Contract spraying crews treat small, wet and steep fields where a tractor cannot go. They need a folding crop-spraying quadcopter that two people can carry in a pickup, unfold without tools, fill with gloves on and fly in short sorties all day. The crews own their machines and pay for their own repairs, so a broken blade, motor or speed controller must be exchangeable at the field's edge with hand tools.

The spray equipment must come off without tools, so that it can be rinsed away from the electronics. Drop size must be adjustable in flight. The machine meets dust, daily hosing and sprays that carry oils and solvents, at 0 to 40 °C.

The crews already own keyed 13-cell battery packs of 48 V and 20 Ah. Each has a body of 189 × 139 × 294 mm, weighs 6.7 kg and slides in from above on grooves in its sides. The aircraft must take these packs.

The maker builds light farm machinery. It has no lay-up shop for composites, and its welders can manage at most two welded units for each aircraft.

| Target or limit | Value |
|---|---|
| Yearly volume | 5,000 |
| Payload | 50 litres, 50 kg |
| Empty mass, with packs | 46 kg |
| Power in hover, full tank | 12.4 kW at 48 V |
| Time in hover, full tank | 0.12 h |
| Spray flow, whole aircraft | 20 litres a minute |
| Open, over the turning rotors | 3.3 × 3.3 m |
| Folded, blades on | 1.5 m wide, 1.2 m long, 0.85 m high |
| Standing slope | 15° |

**Design reasoning**

### 96 kg on four rotors

Aircraft and load weigh 46 + 50 = 96 kg, or 235 N for each rotor in hover. For climb and gusts I size each arm for 500 N.

Hover takes 12.4 kW × 0.12 h = 1.49 kWh. Two packs hold 2 × 48 V × 20 Ah = 1.92 kWh, so two are enough and one is not.

### Choices that set the layout

| Choice | Taken | Alternative | Why it loses |
|---|---|---|---|
| Rotor diameter | 1.40 m | 1.2 m | Power rises as diameter falls: 12.4 × 1.40/1.2 = 14.5 kW |
| | | 1.65 m | With the same tip gaps it spans 3.4 m |
| Arm fold | Sideways, along the body | Downward | 642 mm of arm lies beyond the hinge, but its axis is only 518 mm above the ground |
| Spray equipment | Module with tank, pumps and legs | Legs on the flying frame | The tank would have to drop 118 mm to clear the packs, and its guard tubes lie only 64 mm above the ground |
| Pump | Peristaltic | Impeller | Its shaft seal would stand in solvents |

The packs hang in a 199 mm valley between the tank's two lobes, near the centre of gravity. The frame lifts off the module after four draw latches, two hose couplings and one plug are released.

### Arms: 500 N at the end of a hinge

The inner tube is 45 × 2 mm. At the mouth of its clamp it sees 500 N × 0.78 m = 390 N m, which gives 390,000/2,780 = 140 MPa. 6061-T6 yields at 240 MPa. But the fork's rivet holes lie in the tube's top and bottom, where 113 MPa peaks about threefold: they must move to its sides.

The tube's tail then prises the two frame shells apart with about 500 × 780/60 = 6.5 kN. An M6 bolt behind the tail clamps the shells' heels together. In A2-70 it yields at 9 kN, so its preload has to be worked out.

The fold turns on one 14 mm pin through both fork cheeks and both knuckle ears. There the moment is 500 × 0.565 = 283 N m. The ears' mid-planes are 38 mm apart, so each carries 7.4 kN. They are 9 mm thick, and this is the tightest spot in the aircraft.

Each motor leans 5° about its arm for yaw control. I lean it away from the folding side. The sideways thrust, 500 × sin 5° = 44 N, and the rotor's torque then both press the arm against its stop screw, not against the latch. The latch is a strap with an over-centre lever, a bowed spring link and a locking trigger.

### Rotors, hubs and blades

Each rotor is driven directly, with no gearbox to seal. At an estimated 2,000 rpm, hover needs about 13 N m. The motor gives 15 N m continuously and 25 N m at peak. Hover draws 3,100 W/48 V = 65 A from the packs for each controller, or 72 A at the mass found below. In the motor's leads, 13 N m takes about 123 × 13/15 = 107 A, within the controller's rating of 123 A. Two 6003 bearings, centred 38 mm apart, carry the 500 N of thrust.

The hub teeters 10° each way, so unequal lift on the two blades does not bend the shaft. At the rotors' limit of 2,480 rpm a 0.39 kg blade pulls with 0.39 × 0.277 m × 260² = 7.3 kN. Its M8 bolt takes that in double shear, at about 100 MPa; A2-70 yields at some 260. The moulded root sees 7,300/(27.6 × 18) = 15 MPa, with a peak at its hole, and must be proved by spinning. The blades swing 95° on these bolts for stowing.

### From tank to drops

Each pump tube has a 10 mm bore on a 27 mm radius, so it holds 13.3 ml round one turn. At 1,200 rpm that is 16 litres a minute before the three pinches take their share. I estimate 11 litres a minute from each pump. The gear motor gives 0.7 N m, and the drag of the squeezed tube must be measured against that.

Two spinning discs of 31 mm radius make the drops, and their speed sets the size. The liquid brakes them. At the motor's rated 0.07 N m and 10 litres a minute, a disc turns at 0.07/(0.167 × 0.031²) = 436 rad/s, about 4,200 rpm. It reaches 16,000 rpm only below 2.6 litres a minute.

### Pieces and how they are made

At 5,000 aircraft a year, dies and moulds are justified for repeated shapes. One crossbeam shell serves top, bottom, front and rear: 20,000 a year from one die.

| Pieces | Material | Process and what it asks |
|---|---|---|
| Crossbeam shells, hinge forks | Aluminium A380 | Die-cast with 1.5° draft; pivots reamed |
| Hinge knuckles | Aluminium 6061-T6 | Forged close to shape, then milled all over; pivots reamed |
| Side beams | Aluminium 6063-T6 | Extruded; ribs behind tapped holes |
| Arm tubes, legs | Aluminium 6061-T6 | Sawn and drilled in jigs |
| Motor mounts, propeller yokes | Aluminium 6061-T6 | Slices of extrusion |
| Motor bases and bells | Aluminium A380 | Die-cast; fits turned |
| Blade clamps | Aluminium A380 | Die-cast, parted at the blade face |
| Blades | PA6-GF30 | Moulded, as there is no lay-up shop; in two shots, as the root is 18 mm thick |
| Latch lever, strap, trigger | PBT-GF30 | Moulded; keeps its size when wet |
| Controller trays, payload box, pump housings | PA6-GF30 | Moulded |
| Controller lids | Aluminium A380 | Die-cast with cooling fins |
| Hood, end caps | ASA | Moulded |
| Tank | HDPE | Rotomoulded, 3 mm wall; moulded necks spin-welded on |
| Module carrier | Mainly aluminium 6061 | Tube, welded as one unit |
| Flat gaskets | Foam, NBR | Cut on steel-rule dies |

The carrier and the pump stay are the only two metal weldments. Motor sets, bearings, pump and atomiser drives, radars, flight computer, antennas, draw latches and hose couplings are bought.

### Leads and hoses through the fold

A pair of AWG 8 leads and a screened signal cable run inside each arm and pass the pivot pin with slack. The rear arms also carry a 12 mm hose. Three AWG 6 leads join each controller to its motor. Links in the side beams connect both packs to all four rotors. One pack alone cannot hold up a full aircraft: 13.9 kW/48 V = 290 A at the mass found below, and its socket is rated at 250 A. If one fails, the flight computer must land the aircraft at once. That landing must be tested, and pack, fuse and socket at 290 A for it. Unless their makers allow that briefly, the fill must drop to 40 litres, which takes 250 A.

### Building and repairing

1. Dowel and screw the side beams to the lower shells.
2. Lay in the arms with their motors, then draw the leads and hoses through.
3. Fit the slit grommets, then dowel and screw on the upper shells. Tighten their heel bolts before the bolts at the arm tubes.
4. Add sockets, handles and nose, then latch on the module.
5. Close the controllers, then fit propellers, caps and packs.

A blade comes off with one M8 bolt, and a motor with four M6 screws once its leads are free. Four side screws open a controller. An inner arm tube is the slow repair, because an upper frame shell must come off.

### Verdict on each target

- **Volume, 5,000:** suited by the tooling above.
- **Payload, 50 litres:** not shown. The tank's scale puts 40 litres at 331 mm, and 0.21 m² × 44 mm adds 9 up to the decks. The rest would stand in the necks, as the humps beside the packs trap air. The tank must grow, or its humps be vented.
- **Mass, 46 kg:** missed. The pieces add up to an estimated 52 kg, plus 1.6 kg of wire. Solid blades are part of the excess. All eight weigh 3.1 kg, so hollow ones are no cure: would the buyer accept it?
- **Power, 12.4 kW:** missed at that mass. 12.4 × (103.6/96)^1.5 = 13.9 kW. Hover torque rises to 13 × 103.6/96 = 14 N m, close to the motor's continuous 15 N m. With 42 litres aboard it would be 12.4 kW: would that do?
- **Hover, 0.12 h:** to be tested. It would use 1.67 of 1.92 kWh.
- **Flow, 20 litres a minute:** to be tested; 22 estimated.
- **Drop size:** adjustable, but the finest drops need a small flow.
- **Open size:** met, about 2.92 × 2.88 m, with some 80 mm between the nearest tips.
- **Folded size:** met, about 1.3 × 1.0 × 0.72 m.
- **Slope, 15°:** met. The feet stand 258 mm from the centreline and the centre of gravity lies below 518 mm, which gives at least 26° with the tank full or empty. At 15° the weight acts up to 518 × tan 15° = 139 mm off centre. Liquid running downhill in a part-full tank adds some 20 × 0.3/74 = 0.08 m, which is still inside the feet.
- **Packs:** met; two slide in from above.
- **Tool-free unfolding:** met; each arm's trigger, lever and strap work by hand.
- **Carrying by two:** not shown. It is 27 kg each, or 20 kg with the packs out, and the handles lie 0.5 m inside the folded width. Grips must be added further out.
- **Short sorties all day:** to be tested, for fatigue, wear of the pump tubes and motor heat at 40 °C.
- **Tool-free removal of the spray equipment:** met for tank and pumps, missed for the two disc sprayers and their hoses, which stay on the rear arms. The stalks need hand knobs instead of screws, and sealed plugs on their leads; the hoses must run outside the arms, and their way past the fold has to be worked out.
- **Filling with gloves on:** to be tested; each cap opens in a 55° turn, over a 172 mm neck.
- **Field repair:** met for motors, controllers and blades. Spare blades come in balanced pairs, and both blades of a rotor are changed: a lone spare 1% heavier than its partner would shake the arm with 73 N.
- **Welded units:** met, two.
- **Hosing, chemicals and 0 to 40 °C:** to be tested, after changes. EPDM swells in oil, so the grommets must be NBR; the ASA covers and polycarbonate lenses can crack in solvents and need a resistant plastic.

Four weak spots need tests before release:

- The hinge ears reach an estimated 157 MPa at 500 N of thrust. Die-cast A380 yields at 160 MPa, so the knuckles are forged in 6061-T6, with a yield of 240 MPa. That is 1.5 times the estimate, which must be proved under repeated load, together with the fork's die-cast cheeks.
- A rear arm with its stalk may resonate in twist at 2,000 to 2,200 rpm, near loaded hover. The rear arms must be made stiffer in twist until this lies above the rotors' top speed of 2,480 rpm, yet below the 2 × 2,000 × √(53.6/96) = 2,990 beats a minute that two blades give in empty hover. By how much has to be worked out, and shown on a built arm, as the gap is narrow.
- Moist blades may flutter from about 2,850 rpm. A limit of 2,700 rpm would leave only 6%, so the controllers hold the rotors to 2,850/1.15 = 2,480 rpm, which leaves 235 × 1.24² = 361 N a rotor. Hover at 103.6 kg takes 254 N, so that is only 1.42 times as much: the limit must be proved, and climb and gusts flown, with a full tank.
- The hooks that hold the folded arms together are light, at about 9 N each.

The model below doesn't yet have the stiffer rear arms, or sprayers that come off without tools, nor the other changes named above. Release waits for both steps and for the tests above:

1. Redraw rear arms, sprayer mounts and their hoses, and make the other changes.
2. Ask the buyer about mass and fill.

design.py (build123d, millimetres) builds the pieces and their assembly, and ends with product, the parts list, where each made piece names the folder of its shop programs. Its other words: bodies: what moves as one, the first standing still; joins: how the copies of a body hold; joints: a tree, each at 0 in the pose drawn; stops: copies that meet at the end of a range; followers: pushed along until they touch; springs: their two ends; order: each copy with the way it comes from, and how far; show: about six seconds of the product at work; limbs: a latch, tab or flap that bends as part of its piece; carries: the load of its use; yearly: how many are made in a year; spec: the ratings, loads, sizes and flows of such a product; drives: what moves each axis; tools: tool points with their payload; balances: it walks, flies, swims or balances; harnesses: wires and cables with their ends, holds and runs, cut to length. Part 1 of 5:

FILE: design.py
"""Folding crop-spraying quadcopter: a flying platform with four 55 inch rotors, latched on a 50 litre spray module."""

import math
from collections import namedtuple
from functools import cache

from build123d import *


DRAFT = 1.0  # mouldings
CAST_DRAFT = 1.5  # die castings
CAST_STOCK = 0.5
SPLIT = 0.3  # half the gap of a clamp
PITCH = {3: 0.5, 4: 0.7, 5: 0.8, 6: 1.0, 8: 1.25}
CLEAR = {3: 3.4, 4: 4.5, 5: 5.5, 6: 6.6, 8: 8.4}

# Arms: front right, front left, rear left, rear right. Stations run along the arm from its antenna post.
CORNERS = [(1, 1), (-1, 1), (-1, -1), (1, -1)]
POST_X, POST_Y, ARM_Z, ARM_YAW = 115, 200, 518, 39
ROOT_AT, ROOT_BOLT_AT, HINGE_AT, ESC_AT, LEAD_COVER_AT, MOTOR_AT = -4, 32, 275, 660, 741, 840
INNER_D, OUTER_D, TUBE_WALL = 45, 40, 2
MOTOR_TILT = 5  # about the arm, for yaw authority
ROTOR_HEADING = [131, 117, 104.5, 127]
BLADE_LAG = [-5, 0, 3, 3.5]
ROTOR_TEETER = [9, -8.5, -6, -5.5]
TEETER_RANGE, FOLD_RANGE, BLADE_RANGE, BLADE_STOWED = 10, 136, 95, 88
ROTOR_SPLAY, OUTER_FOLD = 16, 122  # folded, the rear arms lie outside the front ones
LEVER_RANGE, LINK_RANGE, TRIGGER_RANGE, STRAP_RANGE, STRAP_OPEN = 115, 22, 16, 268, 120

# Centre frame
FRAME_HALF, FRAME_WALL = 42, 3
BAY_Y, FACE_Y, FACE_HALF, OPENING = -50, 22, 76, (54, 36)
ROOT_END, ROOT_HALF, COLLAR_END, COLLAR_R = 42, 31, 60, 27
COLLAR_SCREW, COLLAR_EAR = (51, 32.5), 11
HEEL_BOLT, HEEL_R, HEEL_POCKET = (125, -34), 8, (11, 6.5)  # the pocket's width across flats and its depth
FACE_SCREW_X, FACE_SCREW_Z = 66, (13, 31)
BEAM_W, BEAM_H, BEAM_L, BEAM_WALL = 30, 78, 298, 2
TONGUE_ROOT_W = 37
BEAM_SCREW_Y, BEAM_DOWEL_Y, BEAM_DOWEL = (108, 124), 137, (8, 10)
SOCKET_W, SOCKET_Y, SOCKET_SCREW, SOCKET_DECK = 88, (-44, -24), (65, -10), 4
HOSE_PORT, LEAD_PORT_Y, LEAD_PORT_D, TIE_AT = (70, -31), -13, 10, (52, 3)
BUS_W, BUS_H, BUS_T, BUS_Y, BUS_Z = 60, 30, 5, -23, 18
BUS_STUD_X, BUS_LUG, BOOT, BOOT_WALL = 7, (21, 8), (78, 70, 18), 2
GRILLE_W, GRILLE_H, GRILLE_T, GRILLE_RIB = 148, 84, 2.5, 7
BRACKET_W, BRACKET_LEAN, BRACKET_WALL, BRACKET_FOOT, BRACKET_SCREW = 36, 20, 3.2, 4, (11, 19)
BRACKET_LEG = (-66, -27)
BAR_D, BAR_Z, BAR_HALF, SLEEVE_Y = 25, 103, 112, -135
ANTENNA_D, ANTENNA_H, ANTENNA_FLANGE = 27, 110, 8
BATTERY = (189, 139, 294)
BATTERY_Y, BATTERY_Z = 74.5, 314
GUIDE_W, GUIDE_L, GUIDE_H, GUIDE_SCREW_Z = 18, 70, 10, 20
CATCH_Y, CATCH_SCREW_Y, KEEPER_Z, CATCH_Z, THIN_HEAD = 95, 8, -16, -6, 0.5

# Nose
NOSE_L, NOSE_H, NOSE_WALL, NOSE_HALF, NOSE_RIM, NOSE_PLATE = 188, 80, 2.2, (58, 46), 5, 6
HOOD_START, HOOD_WALL = -24, 2.2
HOOD_ROWS = [(-24, 62, 43), (20, 61, 42), (90, 56, 36), (150, 51, 28), (191, 48, 23)]  # along, half width, height
HOOD_SCREWS = [(66, 30), (57, 150)]
HUB_BOARD, HUB_Y, HUB_Z, HUB_SCREW = (76, 110), 108, -72, (33, 50)
STANDOFF_L, COMPUTER = 55, (62, 86, 26)
RADAR_D, RADAR_W, RADAR_Y, RADAR_Z = 84, 220, 238, -65
RADAR_SCREWS, ALTIMETER_SCREWS = [(18, 146), (18, 174)], [(18, 34), (18, 116)]
ALTIMETER_LEAD_Y, RADAR_LEAD_Z = 44, -50
NOSE_WAYS = {"right trunk": (9, 20, 16), "left trunk": (9, -20, 16), "payload feed": (5, 12, -14), "hub supply": (6, -12, -14)}  # diameter, x, z
BOARD_T = 1.6

# The boards' connectors
LEAD_PITCH, ESC_PLUG = 9, (-56, 19.4)
ESC_TERMINALS = {"VBAT": (-21, 7), "GND": (-21, -7), "PHASE_A": (-3, 3), "PHASE_B": (41, 0), "PHASE_C": (19, -3)}
TERMINAL_FLANGE, TERMINAL_BODY, LUG_T = (10, 1.5), (7.5, 5), 1  # diameter, height
HUB_PLUGS = {"J1": (0, -46), "J2": (18, -30), "J3": (-18, -30), "J4": (9, -13), "J5": (-11, 46), "J6": (0, 30), "J7": (-8, -12)}
BOX_PLUGS = {"J1": (6, 0), "J2": (-19, 0), "J3": (19, 0), "J4": (-6.5, 0)}  # supply, right and left pump, level

# Arm fold; the arm folds toward +y of the hinge
PIVOT_Y, FORK_START, FORK_SEAT, FORK_MOUTH, TONGUE_END = 20, -72, -26, -22, 92
TONGUE_R, KNUCKLE_R, CHEEK_IN, CHEEK_OUT, CHEEK_FLOOR, CHEEK_START = 28.5, 23.5, 24.8, 31, 7, -20
KNUCKLE_START, KNUCKLE_SEAT, KNUCKLE_END, EAR_IN, EAR_OUT = 20, 26, 103, 14.6, 23.6
EAR_TIP, EAR_R, EAR_BLEND, EAR_FILLET, CABLE_WAY = -20.5, 17, 12, 3, 32
PIVOT_D, PIVOT_GROOVE, PIVOT_CLIP_Z, STOP_SCREW = 14, 13.4, -CHEEK_OUT - 0.2, (48, -31.5)  # DIN 471 groove
KNUCKLE_THROAT, THROAT_TAPER = OUTER_D - 2 * TUBE_WALL - 0.4, 20  # keeps the leads off the tube's cut end
FORK_RIVET_X, KNUCKLE_RIVET_X, KNUCKLE_RIVET_ANGLE = -61, 52, 25
BOND_GAP, TROUGH_GAP = 0.3, 0.5  # round a tube in its bored socket, and behind the shut knuckle
LATCH_X, LUG, LUG_R, LUG_X = 75, (10, 39.5), 5.5, (9.2, 13.4)
LATCH_LEAN, LINK_PIN, LINK_TIP, LINK_STOP = 24.5, (-46, 4.5), (-17.5, 3), (-31.5, 3.6)  # from the lever's pivot, which the link's thrust passes 1.9 over centre
LINK_T, LINK_BOW, LINK_RADII, LINK_CURLS, LINK_GAP = 0.8, 22, (2.1, 9, 1.2), (270, 180), (10.4, 4.6)  # eye, crown and tip
SPRING_WIRE, SPRING_R, SPRING_PITCH = 0.8, 2.8, 0.85
LEVER_SPRING, TRIGGER_SPRING = (13, 14 * 360 + 85, 15), (8.5, 3 * 360 + 180, 10.4)  # leg, degrees of coil, leg
LINK_FREE, LEVER_SPRING_FREE, TRIGGER_SPRING_FREE = -8, -170, -45  # degrees by which each is bent less than it sits
STRAP_W, STRAP_T, LINK_W, LEVER_W, LEVER_WALL = 18, 3.5, 27.2, 34, 2.7

# Speed controller
ESC_L, ESC_W, ESC_TOP, ESC_RIM, ESC_FLOOR, ESC_WALL = 132, 70, 48, 47, 21, 3
ESC_BOARD, ESC_BOARD_Z, ESC_BOARD_SCREW = (122, 60), 37.5, (56, 25)
ESC_LUG_X, ESC_SCREW_Z, ESC_CLIP_X, LENS_L, SINK_T, FIN_TOP, FIN_PITCH = (-32, 32), 43.5, 51, 18, 3, 64, (6, 10.6)
BRIDGE_X, FET_PITCH, FET_Y, FET, PAD_T = (-3, 19, 41), 11, 18.5, (9.9, 15, 2.3), 1
CABLE_SLOT, CABLE_SLOT_X, LEAD_SEAL = (30, 20), -50, (22, 4)  # the seal's diameter and height
SEAL_WAYS = {"VBAT": (6, 2.5, 4.4), "GND": (6, 2.5, -4.4), "signals": (3.2, -6, -4)}  # diameter, x, y
SADDLE_X, SADDLE_Y, SADDLE_W, SADDLE_EAR = 46, 27, 14, 5
LEAD_COVER_L, PHASE_D, PHASE_NOTCH, LEAD_Z = 24, 7.2, (32, 12), 42
HOOK_REACH, HOOK_W, HOOK_T, HOOK_CRADLE, HOOK_LIFT = 88, 18, 3.2, 3.5, 4  # the reach is to the neighbouring arm's tube, folded
FOAM_T = 1.5  # gaskets, squeezed by a third

# Motor mount and motor
MOUNT_HALF, MOUNT_TOP, MOUNT_BOTTOM, MOUNT_FLANGE, MOUNT_X, MOUNT_BEVEL = 23.5, 50, -28, (38, 4), (-46, 50), 10
MOUNT_BOLT_X, MOUNT_LEAD_X, MOUNT_LEAD_D, STALK_SCREW_X, CAP_SCREW = (-32, 0, 32), -7, 16, 28, (15, 20.5)
END_CAP_L, END_CAP_HALF, END_CAP_WALL, ELBOW_AT = 24, 26, 2, (12, -10)
MOTOR_R, MOTOR_H, DECK_Z = 74, 72, (23.5, 26)
BASE_SCREW_R, COVER_SCREW_R, RING_SCREW_R = 36, 23.5, 70
STATOR_R, STATOR_SEAT_R, STATOR_Z, SLOTS, POLES, AIR_GAP = 68, 44, (31, 58), 36, 42, 0.5
RING_Z, RING_PILOT_R, BELL_T = (27, 66), 66, 3
SHAFT_D, SHAFT_END, SHAFT_HEAD, CLIP_GROOVE = 17, 4, (22, 3), (16.2, 1.1)  # DIN 471 groove
BEARING_D, BEARING_W, BEARING_Z, BEARING_SPLIT = 35, 10, (8, 46), 22.8  # 6003
COVER_Z = (2.5, 5)
BASE_DRAIN_D, BASE_DRAIN_Y = 5, 37.5  # one for each half of the cup, at the mount's edge
BEARING_SEAT, PRELOAD_SPRING = BEARING_D - 0.02, (23, 17.4, 0.6)  # N6, which holds up to 80 C; outside, bore, height as fitted

# Propeller
YOKE_L, YOKE_IN, YOKE_OUT, YOKE_FLOOR, YOKE_R, YOKE_SCREW, TEETER_Z = 42, 23, 30, 12, 14, (13, 14), 38
CLAMP_HALF, CLAMP_PLATE, CLAMP_BLOCK, CLAMP_TOP, BLADE_X = 21, (10, 17), 21, 22.7, 45
ROOT_T, ROOT_R, SLEEVE_D, WASHER_D, DAMPER_D, DAMPER_BORE, DAMPER_T = 18, 22, 16, 36, 27, 15.6, 3
# The bolts draw the clamps solid on the sleeves; a wave spring under each root sets the blade's friction
BUSH_D, BUSH_SEAT, WASHER_T, WAVE_SPRING = 12, 12.3, 0.5, (34, 26, 1)  # outside, bore, height as fitted
BUSH_L, BUSH_FLANGE = 8, (16, 2)  # ISO 2795
# From the blade's bolt: station, chord, leading edge, twist, thickness, rise
BLADE_ROWS = [(25, 41, 20.5, 0, 16, 0), (52, 43, 21, 2, 16, 0), (85, 58, 24.5, 11, 14, 0.5), (130, 88, 32, 17, 12, 1.5),
              (190, 95, 33, 15, 11, 2.5), (280, 88, 31, 11, 9.8, 4.5), (400, 76, 27, 8, 8, 7.5), (520, 63, 22, 6, 6, 10.5),
              (610, 53, 17, 5, 4.5, 13), (653, 41, 10, 5, 3, 14)]
BLADE_SECTION = [(0, 0), (0.02, 0.23), (0.1, 0.44), (0.24, 0.5), (0.48, 0.34), (0.75, 0.14), (1, 0)]  # of chord, of thickness
CORE_WEB, CORE_RIB, CORE_ROWS = 4, (2.8, 11, 6), [*BLADE_ROWS[:-2], (565, 58, 19.5, 5.5, 5.3, 11.8)]  # the ribs' width, height and pitch
CORE_SECTION = [(0.05, 0), (0.065, 0.08), (0.13, 0.15), (0.24, 0.17), (0.36, 0.15), (0.52, 0.1), (0.66, 0)]

# Atomiser stalk
STALK_LEAN, STALK_D, STALK_FOOT, STALK_SEAT, STALK_SOCKET, STALK_L = 6, 30, 4, 8, 72, 322
ATOMISER_H, ATOMISER_SEAT, ATOMISER_R, FEED_X, PLATE_T = 132, 87, 21, -31, 3
ATOMISER_SCREW_R, ATOMISER_SCREW_ANGLES, SPRAY_MOTOR, SPRAY_MOTOR_SCREW = 24, (0, 150, 210), (36, 48), 11
DISC_R, DISC_Z, DISC_VANES, SPRAY_SHAFT = 31, -20, 24, (5, 2, -17)  # shaft: diameter, flat, end
STUB_L = 88

# Tank
TANK_HALF, TANK_DEPTH, TANK_WALL, TANK_EDGE, TANK_SHOULDER, SHOULDER_SLOPE = 495, 170, 3, 12, 364, 28
TANK_BOTTOM, TANK_SEAM, VALLEY_Z, TANK_DECK, TANK_TOP, VALLEY_HALF = 142, 279, 299, 378, 432, 99.5
NECK_X, NECK_D, NECK_TOP, NECK_BORE = 372, 200, 406, 172
NECK_FLANGE, NECK_HOLE, NECK_BEAD = (210, 4.5), 193, (94, 2, 1.6)  # the bead's radius, width and height
NECK_STARTS, NECK_LEAD, THREAD_DEPTH, THREAD_Z, THREAD_W, CAP_LUG_W, CAP_SHUT, CAP_TURN = 4, 16, 3, 17, 84, 40, -10.7, 55  # buttress thread
CAP_SKIRT, CAP_WALL, CAP_RISE, GASKET_T, STRAINER_LIP, VENT_D = 20, 3, 4, 4, 2.5, 30
TANK_BOLT, OUTLET_Y, SENSOR_AT, SENSOR_D, SENSOR_HOLE = (118, 50), -50, (15, -135), 12, 16
TANK_BOSS, TANK_PORT_D, SHIM_T, BALANCE_AT = (22, 3), 14, 3, (128, 398)
TICK_X, TICK, TICK_LEVELS = 320, (40, 2, 0.5), (252, 287, 331)  # at 20, 30 and 40 litres

# Carrier and legs
RAIL, RAIL_WALL, RAIL_Z, CROSS_Y = 30, 2, 450, 218
RAIL_SLEEVE = (8, 6.2)  # takes a tank bolt's pull down to the rail's lower wall
LEG_TOP, LEG_FOOT, LEG_PAD, FOOT_R, FOOT_L = (108, 218), (258, 345), (50, 4), 18, 124
LEG_SOCKET, UPPER_LEG, LOWER_LEG = (38, 2.8, 0, 68), (32, 1.8, 20, 333), (28, 2, 215, 452)  # diameter, wall, from, to
SOCKET_BOLT, LEG_BOLTS, FOOT_SOCKET = 55, (236, 304), 56
GUARD_X, GUARD_D, GUARD_BEND = 78, 12, 36
GUARD_PATH = [(197, 460), (197, 250), (243, 200), (243, 125), (195, 70)]
STAY, TANK_STAY_W, STAY_HALF, STAY_BOLT_X, PUMP_STAY_Z = 20, 15, 86, 61, 143
COUPLING_D, COUPLING_L, COUPLING_Z, CLIP_SPAN, CLIP_TURN, UNION_D = 20, (50, 28), 300, 20, 28, 15.5

# Peristaltic pump
PUMP_Y, PUMP_Z, PUMP_PLATE_T, PUMP_HALF = -213, 196, 4, 38
GEARBOX_T, PUMP_FLOOR, PUMP_RIM, PUMP_MID = 14, 16.5, 43.5, 30
TRACK_R, PUMP_TUBE, PUMP_TUBE_END, ROLLER_D, ROLLER_ORBIT = 34, (14, 10), -54, 20, 20.8  # the rollers squeeze the shut tube by a fifth
PUMP_SCREW, PUMP_BOLT, PUMP_SHAFT = (31, 31), (20, 14), (8, 3)  # shaft: diameter, flat
PUMP_LOW_SCREW, PUMP_TIE = (12, -35), (29, -75)
BOX, BOX_WALL, BOX_BOARD, BOX_BOARD_Z, BOX_BOARD_SCREW, BOX_SCREW = (100, 66, 50), 2.2, (76, 46), 10.5, (33, 18), (52, 26)

UP, DOWN = (0, 0, 1), (0, 0, -1)
ON_FLOOR = (Align.CENTER, Align.CENTER, Align.MIN)
SIDE = Plane.YZ  # outlines in y and z, along x
FRONT = Plane.XZ  # outlines in x and z, along -y

# A drilled hole. kind: "clear", "ream", "tap" (through) or "blind" (tapped to its depth, and drilled on)
Bore = namedtuple("Bore", "at along d depth kind", defaults=["clear"])


# ---------------------------------------------------------------- features

def tan(degrees):
    return math.tan(math.radians(degrees))


def polar(r, degrees):
    return r * math.cos(math.radians(degrees)), r * math.sin(math.radians(degrees))


def four(x, y):
    return [(i * x, j * y) for i, j in CORNERS]


def pairs(points):
    return [(side * x, y) for x, y in points for side in (1, -1)]


def point(place, *xyz):
    return (place * Pos(*xyz)).position


def way(place, *xyz):
    return point(place, *xyz) - place.position


def rect(x0, x1, y0, y1, r=0):
    return [(x0, y0, r), (x1, y0, r), (x1, y1, r), (x0, y1, r)]


def centred(w, h, r=0, x=0, y=0):
    return rect(x - w / 2, x + w / 2, y - h / 2, y + h / 2, r)


def hexagon(across):
    return [polar(across / math.sqrt(3), 60 * k) for k in range(6)]


def both_sides(half):
    """A whole outline from its right half, listed from the bottom up."""
    return [*half, *((-c[0], *c[1:]) for c in reversed(half))]


def inset(corners, by):
    """The outline that lies so far inside the given one."""
    spots = [Vector(*c[:2]) for c in corners]
    sense = math.copysign(1, sum(a.cross(b).Z for a, b in zip(spots, spots[1:] + spots[:1])))
    moved = []
    for before, here, after, corner in zip(spots[-1:] + spots, spots, spots[1:] + spots[:1], corners):
        a, b = (here - before).normalized(), (after - here).normalized()
        spot = here + Vector(-a.Y - b.Y, a.X + b.X) * (sense * by / (1 + a.dot(b)))
        r = corner[2] if len(corner) > 2 else 0
        moved.append((spot.X, spot.Y, r and max(r - by * math.copysign(1, sense * a.cross(b).Z), 0.3)))
    return moved


def outline(corners, plane=Plane.XY):
    """A sketch through corners (x, y) or (x, y, radius)."""
    spots = [Vector(*c[:2]) for c in corners]
    bends = []
    for before, here, after, corner in zip(spots[-1:] + spots, spots, spots[1:] + spots[:1], corners):
        a, b = (before - here).normalized(), (after - here).normalized()
        r, half = corner[2] if len(corner) > 2 else 0, math.radians(a.get_angle(b)) / 2
        leg = r / math.tan(half)
        bends.append([here + a * leg, here + (a + b).normalized() * (r / math.sin(half) - r), here + b * leg] if r else [here])
    edges = []
    for bend, following in zip(bends, bends[1:] + bends[:1]):
        if len(bend) > 1:
            edges.append(Edge.make_three_point_arc(*bend))
        if (bend[-1] - following[0]).length > 1e-6:
            edges.append(Edge.make_line(bend[-1], following[0]))
    return plane * Face(Wire(edges))


def prism(corners, z0, z1, plane=Plane.XY, mode=Mode.ADD):
    """Extrudes an outline from z0 to z1."""
    return extrude(outline(corners, plane.offset(z0)), z1 - z0, dir=plane.z_dir, mode=mode)


def drafted(corners, z0, z1, draft=DRAFT, plane=Plane.XY, mode=Mode.ADD, lean=0):
    """Extrudes an outline from z0 to z1, narrowing by the draft; with lean, the pull slants toward -y."""
    far = [(x, y - (z1 - z0) * tan(lean), r) for x, y, r in inset(corners, abs(z1 - z0) * tan(draft))]
    return loft([outline(corners, plane.offset(z0)), outline(far, plane.offset(z1))], ruled=True, mode=mode)


def pegs(spots, d, z0, z1, draft=0, plane=Plane.XY, mode=Mode.ADD):
    """Round bosses or holes of diameter d at z0, narrowing toward z1."""
    high, axis = abs(z1 - z0), plane.z_dir * math.copysign(1, z1 - z0)
    feet = [Plane(plane.from_local_coords((x, y, z0)), plane.x_dir, axis) for x, y in spots]
    solids = [Solid.make_cone(d / 2, d / 2 - high * tan(draft), high, foot) if draft else Solid.make_cylinder(d / 2, high, foot) for foot in feet]
    return Part(solids) if mode == Mode.PRIVATE else add(solids, mode=mode)


def peg(d, z0, z1, draft=0, plane=Plane.XY, mode=Mode.ADD):
    return pegs([(0, 0)], d, z0, z1, draft, plane, mode)


def spun(profile, mode=Mode.ADD):
    """Revolves an outline of (radius, z) about z."""
    return revolve(outline(profile, Plane.XZ), Axis.Z, mode=mode)


def spun_x(profile, mode=Mode.ADD):
    """Revolves an outline of (x, radius) about x."""
    return revolve(outline(profile), Axis.X, mode=mode)


def around(shape, count, start=0, mode=Mode.ADD):
    """A circular pattern about z."""
    return add([Rot(0, 0, start + 360 * k / count) * shape for k in range(count)], mode=mode)


def pilot_depth(bore):
    return bore.depth + 3 * PITCH[bore.d]


def drill(bores):
    """Cuts a table of holes; threads stand at their major diameter."""
    cuts = []
    for bore in bores:
        profile = [(0, 0), (bore.d / 2, 0), (bore.d / 2, bore.depth), (0, bore.depth)]
        if bore.kind == "blind":
            core, deep = (bore.d - PITCH[bore.d]) / 2, pilot_depth(bore)
            profile[3:] = [(core, bore.depth), (core, deep), (0, deep + core * tan(31))]
        cuts.append(Plane(bore.at, z_dir=bore.along) * spun(profile, Mode.PRIVATE))
    add(cuts, mode=Mode.SUBTRACT)


def tapped(bores):
    """The threads of a bought unit."""
    return [{"male": False, "d": b.d, "pitch": PITCH[b.d], "from": Vector(b.at), "to": Vector(b.at) + Vector(b.along) * b.depth} for b in bores]


def ring(outside, bore, z0, z1):
    with BuildPart() as part:
        with BuildSketch(Plane.XY.offset(z0)):
            Circle(outside / 2)
            Circle(bore / 2, mode=Mode.SUBTRACT)
        extrude(amount=z1 - z0)
    return part.part


def tube(d, wall, z0, z1, holes):
    with BuildPart() as part:
        add(ring(d, d - 2 * wall, z0, z1))
        drill(holes)
    return part.part


def d_shaft(d, flat, z0, z1, draft=0, mode=Mode.ADD):
    """A shaft or bore with one flat, widening toward z1."""
    ends = []
    for z in (z0, z1):
        grow = abs(z - z0) * tan(draft)
        with BuildSketch(Plane.XY.offset(z), mode=Mode.PRIVATE) as section:
            Circle(d / 2 + grow)
            with Locations((flat + grow + d, 0)):
                Rectangle(2 * d, 2 * d, mode=Mode.SUBTRACT)
        ends.append(section.sketch)
    return loft(ends, ruled=True, mode=mode) if draft else extrude(ends[0], z1 - z0, mode=mode)


# ---------------------------------------------------------------- centre frame

ROOT = Plane.XY.rotated((0, 0, ARM_YAW)).shift_origin((POST_X, 0, 0))


def on_root(station, across):
    spot = ROOT.from_local_coords((station, across, 0))
    return spot.X, spot.Y


CROSSBEAM_PLAN = both_sides([(POST_X + 20, BAY_Y, 2), (*on_root(0, -ROOT_HALF), 6), (*on_root(ROOT_END, -ROOT_HALF), 5),
                             (*on_root(ROOT_END, ROOT_HALF), 5), (FACE_HALF + 14, on_root(ROOT_END, ROOT_HALF)[1], 8), (FACE_HALF + 2, FACE_Y + 1.5, 2)])
BRACKET_SCREWS = pairs([(POST_X + x, y) for x, y in four(*BRACKET_SCREW)])
COLLAR_SCREWS = pairs([on_root(COLLAR_SCREW[0], side * COLLAR_SCREW[1]) for side in (1, -1)])
BEAM_SCREWS = pairs([(POST_X, y - POST_Y) for y in BEAM_SCREW_Y])
ROOT_BOLTS = pairs([on_root(ROOT_BOLT_AT, 0)])
HEEL, HEEL_BOLTS, HEEL_SEAT = Plane((*HEEL_BOLT, 0)), pairs([HEEL_BOLT]), FRAME_HALF - HEEL_POCKET[1]
HEEL_PLAN = [(-HEEL_R, -HEEL_R, HEEL_R), (HEEL_R, -HEEL_R), (HEEL_R, HEEL_R), (-HEEL_R, HEEL_R, HEEL_R)]
BEAM_DOWELS = pairs([(POST_X, BEAM_DOWEL_Y - POST_Y)])
TONGUE_PLAN = [(POST_X + x, y, r) for x, y, r in both_sides([(BEAM_W / 2, BEAM_SCREW_Y[0] - POST_Y - 9, 4), (BEAM_W / 2, BEAM_SCREW_Y[1] - POST_Y, 10),
                                                             (TONGUE_ROOT_W / 2, BEAM_DOWEL_Y - POST_Y - 3, 10), (TONGUE_ROOT_W / 2, BAY_Y + 6, 0)])]
CROSSBEAM_HOLES = [*(Bore((x, y, FRAME_HALF), DOWN, 4, 10, "blind") for x, y in BRACKET_SCREWS + pairs([SOCKET_SCREW])),
                   *(Bore((x, y, FRAME_HALF), DOWN, CLEAR[6], 22) for x, y in ROOT_BOLTS),
                   *(Bore((x, y, FRAME_HALF), DOWN, CLEAR[6], FRAME_HALF) for x, y in HEEL_BOLTS),
                   *(Bore((x, y, FRAME_HALF), DOWN, BEAM_DOWEL[0], FRAME_WALL, "ream") for x, y in BEAM_DOWELS),
                   *(Bore((side * POST_X, LEAD_PORT_Y, FRAME_HALF), DOWN, LEAD_PORT_D, FRAME_WALL) for side in (1, -1)),
                   *(Bore((x, FACE_Y, z), (0, -1, 0), 5, 9, "tap") for x, z in pairs([(FACE_SCREW_X, z) for z in FACE_SCREW_Z]))]


@cache
def crossbeam_casting():
    """One of the two shells that clamp a pair of arms between them."""
    ceiling = FRAME_HALF - FRAME_WALL
    with BuildPart() as saddle:
        with BuildPart():
            peg(2 * COLLAR_R, ROOT_END - 6, COLLAR_END + 1, plane=Plane(ROOT.origin, z_dir=ROOT.x_dir))
            drafted(rect(ROOT_END - 3, COLLAR_END, -40, 40), SPLIT, FRAME_HALF, CAST_DRAFT, ROOT, Mode.INTERSECT)
        drafted(rect(ROOT_END - 2, COLLAR_END - 1, -39, 39, 5), SPLIT, COLLAR_EAR, 3, ROOT)
        with BuildPart():  # inner saddle
            drafted(rect(-3.2, 3.2, -45, 50), ceiling + 1, SPLIT, CAST_DRAFT, ROOT)
            drafted(inset(CROSSBEAM_PLAN, FRAME_WALL / 2), 0, FRAME_HALF, CAST_DRAFT, mode=Mode.INTERSECT)
        drafted([(ROOT_BOLT_AT - 6.5, -6.5, 6), (ROOT_END - 2, -6.5), (ROOT_END - 2, 6.5), (ROOT_BOLT_AT - 6.5, 6.5, 6)], ceiling + 1, 18, 2, ROOT)
        pegs(BRACKET_SCREWS[::2] + [SOCKET_SCREW], 9, ceiling + 1, 27, 2)
        drafted(rect(FACE_SCREW_X - 6, FACE_SCREW_X + 6, FACE_Y - 7.5, FACE_Y, 1.5), ceiling + 1, SPLIT, CAST_DRAFT)
        drafted(TONGUE_PLAN, ceiling, FRAME_HALF, 3)
        lean = (ceiling - SPLIT) * tan(CAST_DRAFT)  # the wall leans out under the tongue's root
        jamb = [(TONGUE_ROOT_W / 2 + lean, BAY_Y, SPLIT), (TONGUE_ROOT_W / 2, BAY_Y - lean, ceiling)]
        loft([outline(rect(POST_X - half, POST_X + half, y, BAY_Y + 2), Plane.XY.offset(z)) for half, y, z in jamb], ruled=True)
        drafted(HEEL_PLAN, ceiling + 1, 0, CAST_DRAFT, HEEL)  # the heels meet behind the arm, whose tail would prise the shells apart
    with BuildPart() as ways:
        peg(INNER_D, ROOT_AT - 4, COLLAR_END + 2, plane=Plane(ROOT.origin, z_dir=ROOT.x_dir))
        drafted(centred(BEAM_W + 2.6, 12, 0, POST_X, BAY_Y + 1), 0, ceiling, CAST_DRAFT)
        for side in (1, -1):
            drafted(centred(6, 2.8, 1, TIE_AT[0], TIE_AT[1] + side * 3.5), ceiling, FRAME_HALF, 3)
        pegs([HOSE_PORT], 26, ceiling, FRAME_HALF, 3)
        pegs([(POST_X, LEAD_PORT_Y)], LEAD_PORT_D - 1, ceiling, FRAME_HALF, 3)
        pegs(BEAM_SCREWS[::2], CLEAR[5] + 0.3, ceiling, FRAME_HALF, 3)
        pegs(COLLAR_SCREWS[::2], CLEAR[5] + 0.6, COLLAR_EAR, 0, 2)
        pegs(ROOT_BOLTS[:1], 5.8, FRAME_HALF, 20, 2)
        drafted(hexagon(HEEL_POCKET[0]), FRAME_HALF, HEEL_SEAT, 2, HEEL)  # holds the nut, or sinks the head
        pegs([HEEL_BOLT], 6.2, FRAME_HALF, 0, CAST_DRAFT)
    with BuildPart() as part:
        drafted(CROSSBEAM_PLAN, SPLIT, FRAME_HALF, CAST_DRAFT)
        drafted(inset(CROSSBEAM_PLAN, FRAME_WALL), SPLIT, ceiling, CAST_DRAFT, mode=Mode.SUBTRACT)
        add([saddle.part, saddle.part.mirror(Plane.YZ)])
        add([ways.part, ways.part.mirror(Plane.YZ)], mode=Mode.SUBTRACT)
        drafted(rect(-SOCKET_W / 2 - 1, SOCKET_W / 2 + 1, SOCKET_Y[0] - 1, SOCKET_Y[1] + 5, 3), ceiling, FRAME_HALF, 3, mode=Mode.SUBTRACT)
        drafted(centred(2 * FACE_HALF + 1, 100), -FACE_Y - 6, -FACE_Y, 3, FRONT, Mode.SUBTRACT)  # flat seat of grille and nose
        drafted(centred(2 * OPENING[0], 16, 0, 0, FACE_Y), 0, OPENING[1], 3, mode=Mode.SUBTRACT)
    return part.part


def make_crossbeam_shell():
    with BuildPart() as part:
        add(crossbeam_casting())
        drill(CROSSBEAM_HOLES)
    return part.part


BEAM_SECTION = centred(BEAM_W, BEAM_H, 2.5)


def beam_wall(ribs, thick):
    """One side of the beam's hollow, with a rib behind each row of tapped holes."""
    x, crest = BEAM_W / 2 - BEAM_WALL, BEAM_W / 2 - thick
    return [(4.5, -32, 1), (6, -36, 1), (x, -36, 1), *(c for z in ribs for c in ((x, z - 6, 1), (crest, z - 4.5, 1), (crest, z + 4.5, 1), (x, z + 6, 1))), (x, 36, 1), (6, 36, 1), (4.5, 32, 1)]


BEAM_VOID = beam_wall([KEEPER_Z], 6.5) + [(-x, z, r) for x, z, r in reversed(beam_wall([-GUIDE_SCREW_Z, GUIDE_SCREW_Z], 5))]
BEAM_HOLES = [*(Bore((0, j * y, k * BEAM_H / 2), (0, 0, -k), 5, 8, "tap") for y in BEAM_SCREW_Y for j, k in CORNERS),
              *(Bore((0, j * BEAM_DOWEL_Y, k * BEAM_H / 2), (0, 0, -k), BEAM_DOWEL[0], 8, "ream") for j, k in CORNERS),
              *(Bore((-BEAM_W / 2, y, z), (1, 0, 0), 4, 5, "tap") for y, z in four(BATTERY_Y, GUIDE_SCREW_Z)),
              *(Bore((BEAM_W / 2, j * CATCH_Y + k * CATCH_SCREW_Y, KEEPER_Z), (-1, 0, 0), 5, 6.5, "tap") for j, k in CORNERS)]


def make_side_beam():
    """A hollow extrusion, which is also the duct of the fore-and-aft cables."""
    with BuildPart() as part:
        prism(BEAM_SECTION, -BEAM_L / 2, BEAM_L / 2, FRONT)
        prism(BEAM_VOID, -BEAM_L / 2, BEAM_L / 2, FRONT, Mode.SUBTRACT)
        drill(BEAM_HOLES)
    return part.part


GRILLE_SCREWS = pairs([(FACE_SCREW_X, z) for z in (FACE_SCREW_Z[1], -FACE_SCREW_Z[0], -FACE_SCREW_Z[1])])


def make_tail_grille():
    """The latticed cover of the rear bus plates."""
    plan, top, field = centred(GRILLE_W, GRILLE_H, 5), GRILLE_T + GRILLE_RIB, 58
    with BuildPart() as part:
        drafted(plan, 0, top)
        drafted(inset(plan, 2), top, GRILLE_T, mode=Mode.SUBTRACT)
        for y in (-22, -4, 22):
            drafted(centred(GRILLE_W - 2, 2, 0, 0, y), 1, top - 0.5)
        for x in (-field, -30, 30, field):
            drafted(centred(2, GRILLE_H - 2, 0, x), 1, top - 1)
        for x in (-56, -27, 2):
            drafted([(x, 41), (x + 2.6, 41), (x + 55.6, -22), (x + 53, -22)], 1, top - 0.2)
        pegs(GRILLE_SCREWS, CLEAR[5] + 0.1, GRILLE_T, 0, DRAFT, mode=Mode.SUBTRACT)
    return part.part


BRACKET_PLAN = rect(-BRACKET_W / 2 - 1, BRACKET_W / 2 + 1, BRACKET_LEG[0] + 4, 30, 7)
BRACKET_THROAT = [(-300, -60), (BRACKET_LEG[0] + 60 * tan(BRACKET_LEAN + 2), -60), (BRACKET_LEG[0] - (BAR_Z - 15) * tan(BRACKET_LEAN + 2), BAR_Z - 15, 8), (-300, BAR_Z - 15)]


@cache
def bracket_body(wall):
    """The bracket's skin, or the room so far inside it."""
    r = BAR_D / 2 + 0.05 + BRACKET_WALL - wall
    with BuildPart() as part:
        prism(both_sides([(BRACKET_W / 2 - wall, 0), (r - 0.25, BAR_Z + r, r)]), 0, wall - SLEEVE_Y, FRONT)
        drafted(inset(rect(-BRACKET_W / 2 - 1, BRACKET_W / 2 + 1, -200, BRACKET_LEG[1], 12), wall), 0, BAR_Z + 30, lean=BRACKET_LEAN, mode=Mode.INTERSECT)
    return part.part


@cache
def bracket_moulding():
    """A leaning channel that hooks over the handle bar; its foot carries an antenna."""
    with BuildPart() as part:
        add(bracket_body(0))
        drafted(BRACKET_PLAN, 0, BRACKET_FOOT, lean=BRACKET_LEAN)
        add(bracket_body(BRACKET_WALL), mode=Mode.SUBTRACT)
        prism(BRACKET_THROAT, -BRACKET_W, BRACKET_W, SIDE, Mode.SUBTRACT)
    return part.part


BRACKET_HOLES = [*(Bore((x, y, BRACKET_FOOT), DOWN, CLEAR[4], BRACKET_FOOT) for x, y in four(*BRACKET_SCREW)),
                 Bore((0, LEAD_PORT_Y, BRACKET_FOOT), DOWN, LEAD_PORT_D, BRACKET_FOOT)]


def make_handle_bracket():
    with BuildPart() as part:
        add(bracket_moulding())
        drill(BRACKET_HOLES)
    return part.part


def make_handle_bar():
    return ring(BAR_D, BAR_D - 3, -BAR_HALF, BAR_HALF)


def make_battery_guide():
    """A rail that runs in the pack's groove, and on whose top the pack hangs"""
    plan = centred(GUIDE_W, GUIDE_L, 5)
    with BuildPart() as part:
        drafted(plan, 0, GUIDE_H, 0.6)
        drafted(inset(plan, 2.6), GUIDE_H, 3, mode=Mode.SUBTRACT)
        prism(both_sides([(GUIDE_L / 2, 0), (GUIDE_L / 2, GUIDE_H - 2.5), (GUIDE_L / 2 - 4.5, GUIDE_H)]), -GUIDE_W, GUIDE_W, SIDE, Mode.INTERSECT)  # lead-in
        pegs([(0, GUIDE_SCREW_Z), (0, -GUIDE_SCREW_Z)], CLEAR[4], 3, 0, mode=Mode.SUBTRACT)
    return part.part


BUS_HOLES = [Bore((x, y, BUS_T), DOWN, 5, BUS_T, "tap") for x, y in four(*BUS_LUG)]


def make_bus_plate():
    """One pole of a battery socket, with four lug screws"""
    with BuildPart() as part:
        with BuildSketch():
            RectangleRounded(BUS_W, BUS_H, 4)
            with Locations(*pairs([(BUS_STUD_X, 0)])):
                Circle(CLEAR[5] / 2, mode=Mode.SUBTRACT)
        extrude(amount=BUS_T)
        drill(BUS_HOLES)
    return part.part


BOOT_LEADS = [(side * (BUS_Z + k * BUS_LUG[1]), BUS_Y - SOCKET_Y[1] + BUS_T + 3) for side, k in CORNERS]


def make_bus_boot():
    """Its lips snap behind both plates, and a wall parts the poles. The leads enter by slits"""
    wide, high, deep = BOOT
    plan = centred(wide, high, 5)
    with BuildPart() as part:
        drafted(plan, 0, deep)
        fillet(part.edges().group_by(Axis.Z)[-1], 2)
        drafted(inset(plan, BOOT_WALL), 0.9, deep - BOOT_WALL, mode=Mode.SUBTRACT)
        drafted(centred(wide - 2 * BOOT_WALL, high - 2 * BOOT_WALL - 1.4, 3), 0, 1, mode=Mode.SUBTRACT)
        drafted(centred(wide - BOOT_WALL, 3.5), deep - 1, 0)
        pegs(BOOT_LEADS, 6, -wide, wide, plane=SIDE, mode=Mode.SUBTRACT)
        for y, z in BOOT_LEADS:
            drafted(centred(2 * wide, 1.6, 0, 0, y), 0, z, mode=Mode.SUBTRACT)
    return part.part


SOCKET_THREADS = [Bore((x, BUS_Y, z), (0, -1, 0), 5, 10) for x, z in four(BUS_STUD_X, BUS_Z)]


def make_battery_socket():
    deck = FRAME_HALF + SOCKET_DECK
    with BuildPart() as part:
        prism(both_sides([(88, BAY_Y + 2, 6), (88, SOCKET_SCREW[1] + 6, 6)]), FRAME_HALF, deck)
        prism(rect(-SOCKET_W / 2, SOCKET_W / 2, *SOCKET_Y, 3), -FRAME_HALF, FRAME_HALF)
        prism(rect(-SOCKET_W / 2 - 0.7, SOCKET_W / 2 + 0.7, SOCKET_Y[0] - 0.7, SOCKET_Y[1] + 4.7, 3), -FRAME_HALF, FRAME_WALL - FRAME_HALF)  # shuts the lower shell
        prism(centred(22, 10, 3, -60, SOCKET_Y[0] + 10), deck, deck + 4)  # the fuse's cap
        for z in (BUS_Z, -BUS_Z):
            prism(centred(28, 28, 2, 0, z), -BUS_Y, -SOCKET_Y[1], FRONT)
        prism(rect(-35.2, 35.2, SOCKET_Y[0] + 3.8, SOCKET_Y[1] - 3.8, 2), deck - 22, deck, mode=Mode.SUBTRACT)
        pegs(pairs([SOCKET_SCREW]), CLEAR[4], FRAME_HALF, deck, mode=Mode.SUBTRACT)
        drill(SOCKET_THREADS)
    return part.part


def make_battery():
    """A 13-cell pack with guide grooves and a perforated cooling jacket."""
    wide, deep, high = BATTERY
    with BuildPart() as part:
        prism(centred(wide, deep, 14), 0, high)
        chamfer(part.edges().group_by(Axis.Z)[0], 4)
        for side in (1, -1):
            prism(centred(10, GUIDE_W + 0.6, 0, side * wide / 2), 0, ARM_Z + GUIDE_L / 2 - BATTERY_Z, mode=Mode.SUBTRACT)
            drafted(centred(18, GUIDE_W + 8.6, 0, side * wide / 2), 0, 24, 10, mode=Mode.SUBTRACT)  # flared mouth
            prism(centred(34, 10, 4.5, 0, high - 42), side * (wide / 2 - 2), side * wide, SIDE, Mode.SUBTRACT)
        drafted(rect(-46, 46, -42, 18, 10), high, high - 23, 8, mode=Mode.SUBTRACT)  # room for a gloved hand under the handle
        with Locations(FRONT.offset(-deep / 2) * Pos(0, 95)), GridLocations(12, 28, 13, 4):
            Box(4, 20, 4, mode=Mode.SUBTRACT)
        with Locations((0, -55, high)), GridLocations(8, 0, 16, 1):
            Box(4, 20, 3, mode=Mode.SUBTRACT)
    return part.part


def make_battery_head():
    """The pack's carrying handle, corner guards, switch, charge lamps and plug."""
    wide, deep, high = BATTERY
    seat, socket = ARM_Z + FRAME_HALF + SOCKET_DECK - BATTERY_Z, [POST_Y - BATTERY_Y + y for y in SOCKET_Y]
    with BuildPart() as part:
        for side in (1, -1):
            prism(centred(27, deep + 4, 10, side * (wide / 2 - 12.5)), high - 30, high + 3)
        prism(rect(-80, 80, 20, 36, 3), high - 2, high + 2)
        pegs([(x, 28) for x in range(-50, 11, 15)], 5, high, high + 2.6)
        pegs([(40, 28)], 12, high, high + 3)
        prism(rect(-5, 5, 30, deep / 2 + 3), high - 20, high + 1.5)
        prism(rect(-43, 43, deep / 2 - 8, socket[1] + 5, 6), seat, high - 1)
        prism(rect(-35, 35, socket[0] + 4, socket[1] - 4, 2), seat - 20, seat)
        prism(both_sides([(36, high + 9, 10), (54, high - 1), (76, high - 1), (40, high + 15, 14)]), -13, 13, FRONT)
        prism(centred(wide, deep, 14), 0, high, mode=Mode.SUBTRACT)
    return part.part


def make_antenna_post():
    with BuildPart() as part:
        spun([(0, 0), (15.5, 0), (15, 63), (ANTENNA_D / 2, 65), (ANTENNA_D / 2, ANTENNA_H, 3), (0, ANTENNA_H)])
        prism(centred(33, 49, 5), 0, ANTENNA_FLANGE)
        pegs([(0, 55)], 5.5, -17, 17, plane=FRONT)
        pegs(four(*BRACKET_SCREW), CLEAR[4], 0, ANTENNA_FLANGE, mode=Mode.SUBTRACT)
    return part.part


# ---------------------------------------------------------------- nose

NOSE_PLAN = both_sides([(NOSE_HALF[0], 1, 5), (NOSE_HALF[1], NOSE_L, 16)])
HUB_SCREWS = [(x, HUB_Y + y) for x, y in four(*HUB_SCREW)]
NOSE_SCREWS = [(x, z - FRAME_HALF) for x, z in four(FACE_SCREW_X, FACE_SCREW_Z[1])]
NOSE_HOLES = [*(Bore((x, y, 0), DOWN, 3, NOSE_RIM, "tap") for x, y in pairs(HOOD_SCREWS)),
              *(Bore((x, y, HUB_Z), DOWN, 3, NOSE_H + HUB_Z, "tap") for x, y in HUB_SCREWS),
              *(Bore((x, y, -NOSE_H), UP, 4, 6, "tap") for x, y in pairs(RADAR_SCREWS + ALTIMETER_SCREWS)),
              *(Bore((x, 0, z), (0, 1, 0), CLEAR[5], NOSE_PLATE) for x, z in NOSE_SCREWS),
              Bore((0, ALTIMETER_LEAD_Y, -NOSE_H), UP, 12, 3), Bore((0, NOSE_L, RADAR_LEAD_Z), (0, -1, 0), 12, 5)]
NOSE_WINDOW = centred(92, 60, 8, 0, -FRAME_HALF + 1)
NOSE_ROOM = both_sides([(NOSE_HALF[0] - NOSE_WALL - 0.1, 3, 5), (NOSE_HALF[1] - NOSE_WALL, NOSE_L - NOSE_WALL, 14)])
HOOD_GASKET, HOOD_LIFT = (inset(NOSE_ROOM, -7), NOSE_ROOM), 2 * FOAM_T / 3
HOOD_PANEL = [(48, 3, 1), (136, 3, 1), (126, 16, 3), (58, 19, 3)]


@cache
def nose_casting():
    with BuildPart() as part:
        drafted(NOSE_PLAN, 0, -NOSE_H)
        fillet(part.edges().group_by(Axis.Z)[0], 3)
        drafted(both_sides([(NOSE_HALF[0] + 15, 0, 0), (NOSE_HALF[1] + 11, NOSE_L + 5, 20)]), 0, -NOSE_RIM, 3)
        drafted(rect(-FACE_HALF + 1, FACE_HALF - 1, -4, NOSE_PLATE), 0, -NOSE_H, 0.75)
        prism(rect(-90, 90, -10, 0), 1, -NOSE_H - 1, mode=Mode.SUBTRACT)
        drafted(NOSE_ROOM, 0, NOSE_WALL - NOSE_H, mode=Mode.SUBTRACT)
        pegs(HUB_SCREWS, 7.5, 1 - NOSE_H, HUB_Z, 3)
        pegs(pairs(RADAR_SCREWS + ALTIMETER_SCREWS), 9, 1 - NOSE_H, 5 - NOSE_H, 3)
        drafted(NOSE_WINDOW, 0, -6, 3, FRONT, Mode.SUBTRACT)
    return part.part


def make_nose_tray():
    with BuildPart() as part:
        add(nose_casting())
        drill(NOSE_HOLES)
    return part.part


def hood_body(wall, floor=0):
    """The hood's skin, or the room so far inside it: a crowned loft, trimmed to a round-nosed plan."""
    rows = [(HOOD_ROWS[0][0] - 2, *HOOD_ROWS[0][1:]), *HOOD_ROWS[1:-1], (HOOD_ROWS[-1][0] + 2, *HOOD_ROWS[-1][1:])]
    with BuildPart() as part:
        loft([outline(inset([(-half - 2, -8), (half + 2, -8), (half - high / 4, high - 3, 9), (0, high + 1, 200), (high / 4 - half, high - 3, 9)], wall), FRONT.offset(-y))
              for y, half, high in rows])
        drafted(inset(both_sides([(70, HOOD_START, 26), (56, HOOD_ROWS[-1][0], 26)]), wall + floor * tan(14)), floor, 48, 14, mode=Mode.INTERSECT)
    return part.part


def make_hood():
    """Its rim and a cross wall press on the gasket, until its four feet meet the tray."""
    with BuildPart() as panels:
        prism(HOOD_PANEL, -80, 80, SIDE)
        for z in (7, 12):
            prism(centred(200, 1.6, 0, 90, z), -80, 80, SIDE, Mode.SUBTRACT)
        add(hood_body(0.6), mode=Mode.SUBTRACT)
    with BuildPart() as room:
        add(hood_body(HOOD_WALL, -1))
        drafted(centred(200, 2.6), 48, -2, 0.55, mode=Mode.SUBTRACT)
    with BuildPart() as part:
        add(hood_body(0))
        for x, y in pairs(HOOD_SCREWS):
            drafted(centred(16, 14, 4, x - math.copysign(3.5, x), y), 0, 3)
        add([room.part, panels.part], mode=Mode.SUBTRACT)
        pegs(pairs(HOOD_SCREWS), 6.5, 0, -HOOD_LIFT, 3)
        pegs(pairs(HOOD_SCREWS), CLEAR[3] + 0.2, -HOOD_LIFT, 3, DRAFT, mode=Mode.SUBTRACT)
    return part.part


def make_hood_gasket():
    return flat_gasket(*HOOD_GASKET)


BULKHEAD_PLAN = [(x, z + FRAME_HALF, r) for x, z, r in inset(NOSE_WINDOW, -0.4)]


def make_nose_grommet():
    """Shuts the tray's window round the leads, which enter it by knife slits"""
    with BuildPart() as part:
        prism(BULKHEAD_PLAN, 0, GROMMET_T)
        for d, *spot in NOSE_WAYS.values():
            pegs([spot], d, 0, GROMMET_T, mode=Mode.SUBTRACT)
    return part.part


def bare_board(size, screws, notches=(), terminals=()):
    with BuildPart() as part:
        with BuildSketch():
            RectangleRounded(*size, 3)
            with Locations(*four(*screws)):
                Circle(1.6, mode=Mode.SUBTRACT)
        extrude(amount=BOARD_T)
        for notch in notches:
            prism(notch, 0, BOARD_T, mode=Mode.SUBTRACT)
        for spot in terminals:
            pegs([spot], TERMINAL_BODY[0] + 0.1, 0, BOARD_T, mode=Mode.SUBTRACT)
    return part.part


def make_hub_board():
    return bare_board(HUB_BOARD, HUB_SCREW)


AERIAL_JACKS, JACK_L = [(22, 6), (22, 17), (9, 11)], 6


def make_flight_computer():
    """A finned, sealed module with six SMA jacks at its back"""
    wide, long, high = COMPUTER
    with BuildPart() as part:
        prism(centred(wide, long, 5), 0, high)
        for side in (1, -1):
            prism(centred(10, 2 * HUB_SCREW[1] + 9, 4, side * (HUB_SCREW[0] - 0.5)), 0, 3)
        with Locations((0, 6, high)), GridLocations(6, 0, 9, 1):
            Box(3.5, long - 6, 10, mode=Mode.SUBTRACT)
        pegs(pairs(AERIAL_JACKS), 6.3, long / 2, long / 2 + JACK_L, plane=FRONT)
        pegs(four(*HUB_SCREW), CLEAR[3], 0, 3, mode=Mode.SUBTRACT)
    return part.part

def make_radar():
    """The imaging radar's drum, with the forward camera and a finned end."""
    axis = [(RADAR_Y, RADAR_Z)]
    with BuildPart() as part:
        pegs(axis, RADAR_D, -RADAR_W / 2, RADAR_W / 2, plane=SIDE)
        fillet(part.edges().filter_by(GeomType.CIRCLE), 8)
        prism(centred(RADAR_D + 4, RADAR_D + 4, 16, *axis[0]), 68, 100, SIDE)
        pegs([(RADAR_Y + y, RADAR_Z + z) for y, z in four(35, 35)], 5.5, 100, 102, plane=SIDE)
        with Locations((RADAR_W / 2, *axis[0])), Locations(*((0, 0, z) for z in range(-24, 25, 8))):
            Box(10, RADAR_D, 4, mode=Mode.SUBTRACT)
        pegs([(84, RADAR_Z - 16), (84, RADAR_Z + 16)], 18, -RADAR_Y, -RADAR_Y - RADAR_D / 2 - 6, plane=FRONT)
        prism(rect(-30, 30, RADAR_SCREWS[0][1] - 9, RADAR_Y, 6), -NOSE_H - 5, -NOSE_H)
        pegs(pairs(RADAR_SCREWS), CLEAR[4], -NOSE_H - 5, -NOSE_H, mode=Mode.SUBTRACT)
        pegs([(0, RADAR_LEAD_Z)], 20, -RADAR_Y, -NOSE_L, plane=FRONT)
    return part.part


def make_height_radar():
    """The downward radar and camera"""
    (_, y0), (_, y1) = ALTIMETER_SCREWS
    with BuildPart() as part:
        prism(rect(-34, 34, y0 + 6, y1 - 6, 8), -NOSE_H - 22, -NOSE_H)
        fillet(part.edges().group_by(Axis.Z)[0], 4)
        prism(rect(-26, 26, y0 - 7, y1 + 7, 6), -NOSE_H - 5, -NOSE_H)
        pegs([(0, y1 - 22)], 16, -NOSE_H - 27, -NOSE_H - 20)
        pegs(pairs(ALTIMETER_SCREWS), CLEAR[4], -NOSE_H - 5, -NOSE_H, mode=Mode.SUBTRACT)
    return part.part


# ---------------------------------------------------------------- arm and fold

def radial(x, r, degrees, d, depth):
    """A hole toward the arm's axis, at an angle from +y."""
    return Bore((x, *polar(r, degrees)), (0, *polar(-1, degrees)), d, depth)


def arm_tube(d, start, end):
    peg(d, start, end, plane=SIDE)
    peg(d - 2 * TUBE_WALL, start, end, plane=SIDE, mode=Mode.SUBTRACT)


RIVET_D, FORK_R = 4.9, 26
INNER_SPAN, OUTER_SPAN = (ROOT_AT, HINGE_AT + FORK_SEAT), (HINGE_AT + KNUCKLE_SEAT, MOTOR_AT + MOUNT_X[1])
INNER_HOLES = [radial(ROOT_BOLT_AT, INNER_D / 2, 90, CLEAR[6], INNER_D), radial(HINGE_AT + FORK_RIVET_X, INNER_D / 2, 90, RIVET_D, INNER_D)]


def make_inner_tube():
    with BuildPart() as part:
        arm_tube(INNER_D, *INNER_SPAN)
        drill(INNER_HOLES)
    return part.part


GROMMET_T, GROMMET_SLIT = 6, 3
GROMMET_D, GROMMET_AT = INNER_D - 2 * TUBE_WALL + 0.8, ROOT_AT + GROMMET_T / 2  # in the tube's mouth
GROMMET_WAYS = {"VBAT": (6, 11, 60), "GND": (6, 11, -10), "signals": (4.6, 11.5, 130), "hose": (11.6, 9.5, 215)}  # diameter, radius, angle


def make_inner_grommet():
    """Takes the threaded leads sideways through its slits, and is then pushed into the tube"""
    with BuildPart() as part:
        with BuildSketch():
            Circle(GROMMET_D / 2)
            for bore, r, angle in GROMMET_WAYS.values():
                with PolarLocations(r, 1, angle):
                    Circle(bore / 2, mode=Mode.SUBTRACT)
                    Rectangle(GROMMET_D, GROMMET_SLIT, align=(Align.MIN, Align.CENTER), mode=Mode.SUBTRACT)
        extrude(amount=GROMMET_T)
    return part.part


COMB_PLAN, COMB_BORE, COMB_PITCH = inset(BEAM_VOID, -0.4), 6, 18


def make_cable_comb():
    """Slipped over the threaded cables and pushed into a side beam's mouth, it keeps them off the screw tips"""
    with BuildPart() as part:
        with BuildSketch():
            add(outline(COMB_PLAN))
            with GridLocations(0, COMB_PITCH, 1, 3):
                Circle(COMB_BORE / 2, mode=Mode.SUBTRACT)
                Rectangle(BEAM_W, GROMMET_SLIT, align=(Align.MIN, Align.CENTER), mode=Mode.SUBTRACT)
        extrude(amount=GROMMET_T)
    return part.part


def outer_holes(hand):
    """The mount's bolt holes set the motor's tilt."""
    fold_side, tilt = 90 + 90 * hand, -hand * MOTOR_TILT
    return [*(radial(HINGE_AT + KNUCKLE_RIVET_X, OUTER_D / 2, fold_side + side * KNUCKLE_RIVET_ANGLE, RIVET_D, 4) for side in (1, -1)),
            *(radial(MOTOR_AT + x, OUTER_D / 2, tilt, CLEAR[5], OUTER_D) for x in MOUNT_BOLT_X),
            radial(MOTOR_AT + MOUNT_LEAD_X, OUTER_D / 2, tilt - 90, MOUNT_LEAD_D, 4)]


def outer_tube(hand):
    with BuildPart() as part:
        arm_tube(OUTER_D, *OUTER_SPAN)
        with BuildSketch(), Locations((ESC_AT + CABLE_SLOT_X, 0)):
            SlotOverall(*CABLE_SLOT)
        extrude(amount=OUTER_D, mode=Mode.SUBTRACT)
        drill(outer_holes(hand))
    return part.part


def make_outer_tube_cw():
    return outer_tube(1)


def make_outer_tube_ccw():
    return outer_tube(-1)


CHEEK_PLAN = [(-50, -7, 5), (57, -7, 3), (57, 1, 3), (7, 35, 13), (-13, 33, 12), (-50, 6, 5)]
FORK_HOLES = [Bore((0, PIVOT_Y, CHEEK_OUT), DOWN, PIVOT_D + 2, 2 * CHEEK_OUT, "ream"), radial(FORK_RIVET_X, FORK_R, 90, RIVET_D, 2 * FORK_R),
              Bore((*STOP_SCREW, 0), (0, 1, 0), 8, 9, "tap")]
CHEEK_CUT = rect(CHEEK_START, 70, -CHEEK_IN, CHEEK_IN, 6.5)


def trough(r):
    """A half-round bed that opens toward +y."""
    flare = tan(CAST_DRAFT)
    return [(70, -r - 70 * flare), (70, r + 70 * flare), (-r, r - r * flare + 0.01, r - 0.01), (-r, r * flare - r - 0.01, r - 0.01)]


@cache
def fork_channel():
    """The room of the knuckle and its lugs in the fork."""
    with BuildPart() as part:
        prism(trough(KNUCKLE_R + TROUGH_GAP), FORK_MOUTH - 5, TONGUE_END + 5, SIDE)
        drafted(rect(FORK_MOUTH - 1.8, 120, -40, 40), -70, 30, CAST_DRAFT, FRONT, Mode.INTERSECT)
        drafted(rect(56.5, TONGUE_END + 8, -38, 38), -70, -3, CAST_DRAFT, FRONT)
    return part.part


@cache
def fork_casting():
    """The inner tube's socket, two ribbed cheeks, and the half-round tongue that the outer arm shuts into."""
    with BuildPart() as part:
        for side in (1, -1):
            drafted(CHEEK_PLAN, 0, side * CHEEK_OUT, CAST_DRAFT)
            drafted(rect(STOP_SCREW[0] - 8, STOP_SCREW[0] + 8, STOP_SCREW[1], 0), 0, side * 8, CAST_DRAFT)
            drafted([(-46, 4, 1.5), (-25.5, 4, 1.5), (-25.5, 20.5, 1.5)], side * CHEEK_OUT, side * 18, 2, mode=Mode.SUBTRACT)
            for pocket in ([(16, 4, 1.5), (44, 4, 1), (16, 23, 1.5)], [(-22, 4, 1.5), (-12, 4, 1.5), (-12, 27, 1.5), (-22, 22, 1.5)], rect(-42, 50, -3, 1.5, 1.5)):
                drafted(pocket, side * CHEEK_OUT, side * (CHEEK_OUT - 2), 8, mode=Mode.SUBTRACT)
        spun_x([(FORK_START - 1, 0), (FORK_START, FORK_R - 1), (FORK_START + 1, FORK_R), (-53, FORK_R), (-42, TONGUE_R), (TONGUE_END - 2, TONGUE_R),
                (TONGUE_END - 1, TONGUE_R - 1), (TONGUE_END, 0)])
        add(fork_channel(), mode=Mode.SUBTRACT)
        peg(INNER_D - 0.2, FORK_START - 2, FORK_SEAT, 0.55, SIDE, Mode.SUBTRACT)
        peg(INNER_D - 3.6, FORK_SEAT, FORK_MOUTH + 2, 3, SIDE, Mode.SUBTRACT)
    return part.part


def make_hinge_fork():
    with BuildPart() as part:
        add(fork_casting())
        prism(CHEEK_CUT, -CHEEK_FLOOR, -40, FRONT, Mode.SUBTRACT)
        peg(INNER_D + BOND_GAP, FORK_START - 2, FORK_SEAT, plane=SIDE, mode=Mode.SUBTRACT)
        drill(FORK_HOLES)
    return part.part


EAR_PLAN = [(EAR_TIP, 3, EAR_R), (KNUCKLE_START, -13, EAR_BLEND), (KNUCKLE_START, -22), (46, -22), (46, 4, 3), (6, PIVOT_Y + EAR_R, 12), (EAR_TIP, PIVOT_Y + EAR_R, EAR_R)]
EAR_POCKET, EAR_POCKET_DEPTH = [(13, 7.5, 3), (38, 7.5, 3), (13, 27, 3)], 1.5  # cores out the ear's root under the fork's cheek
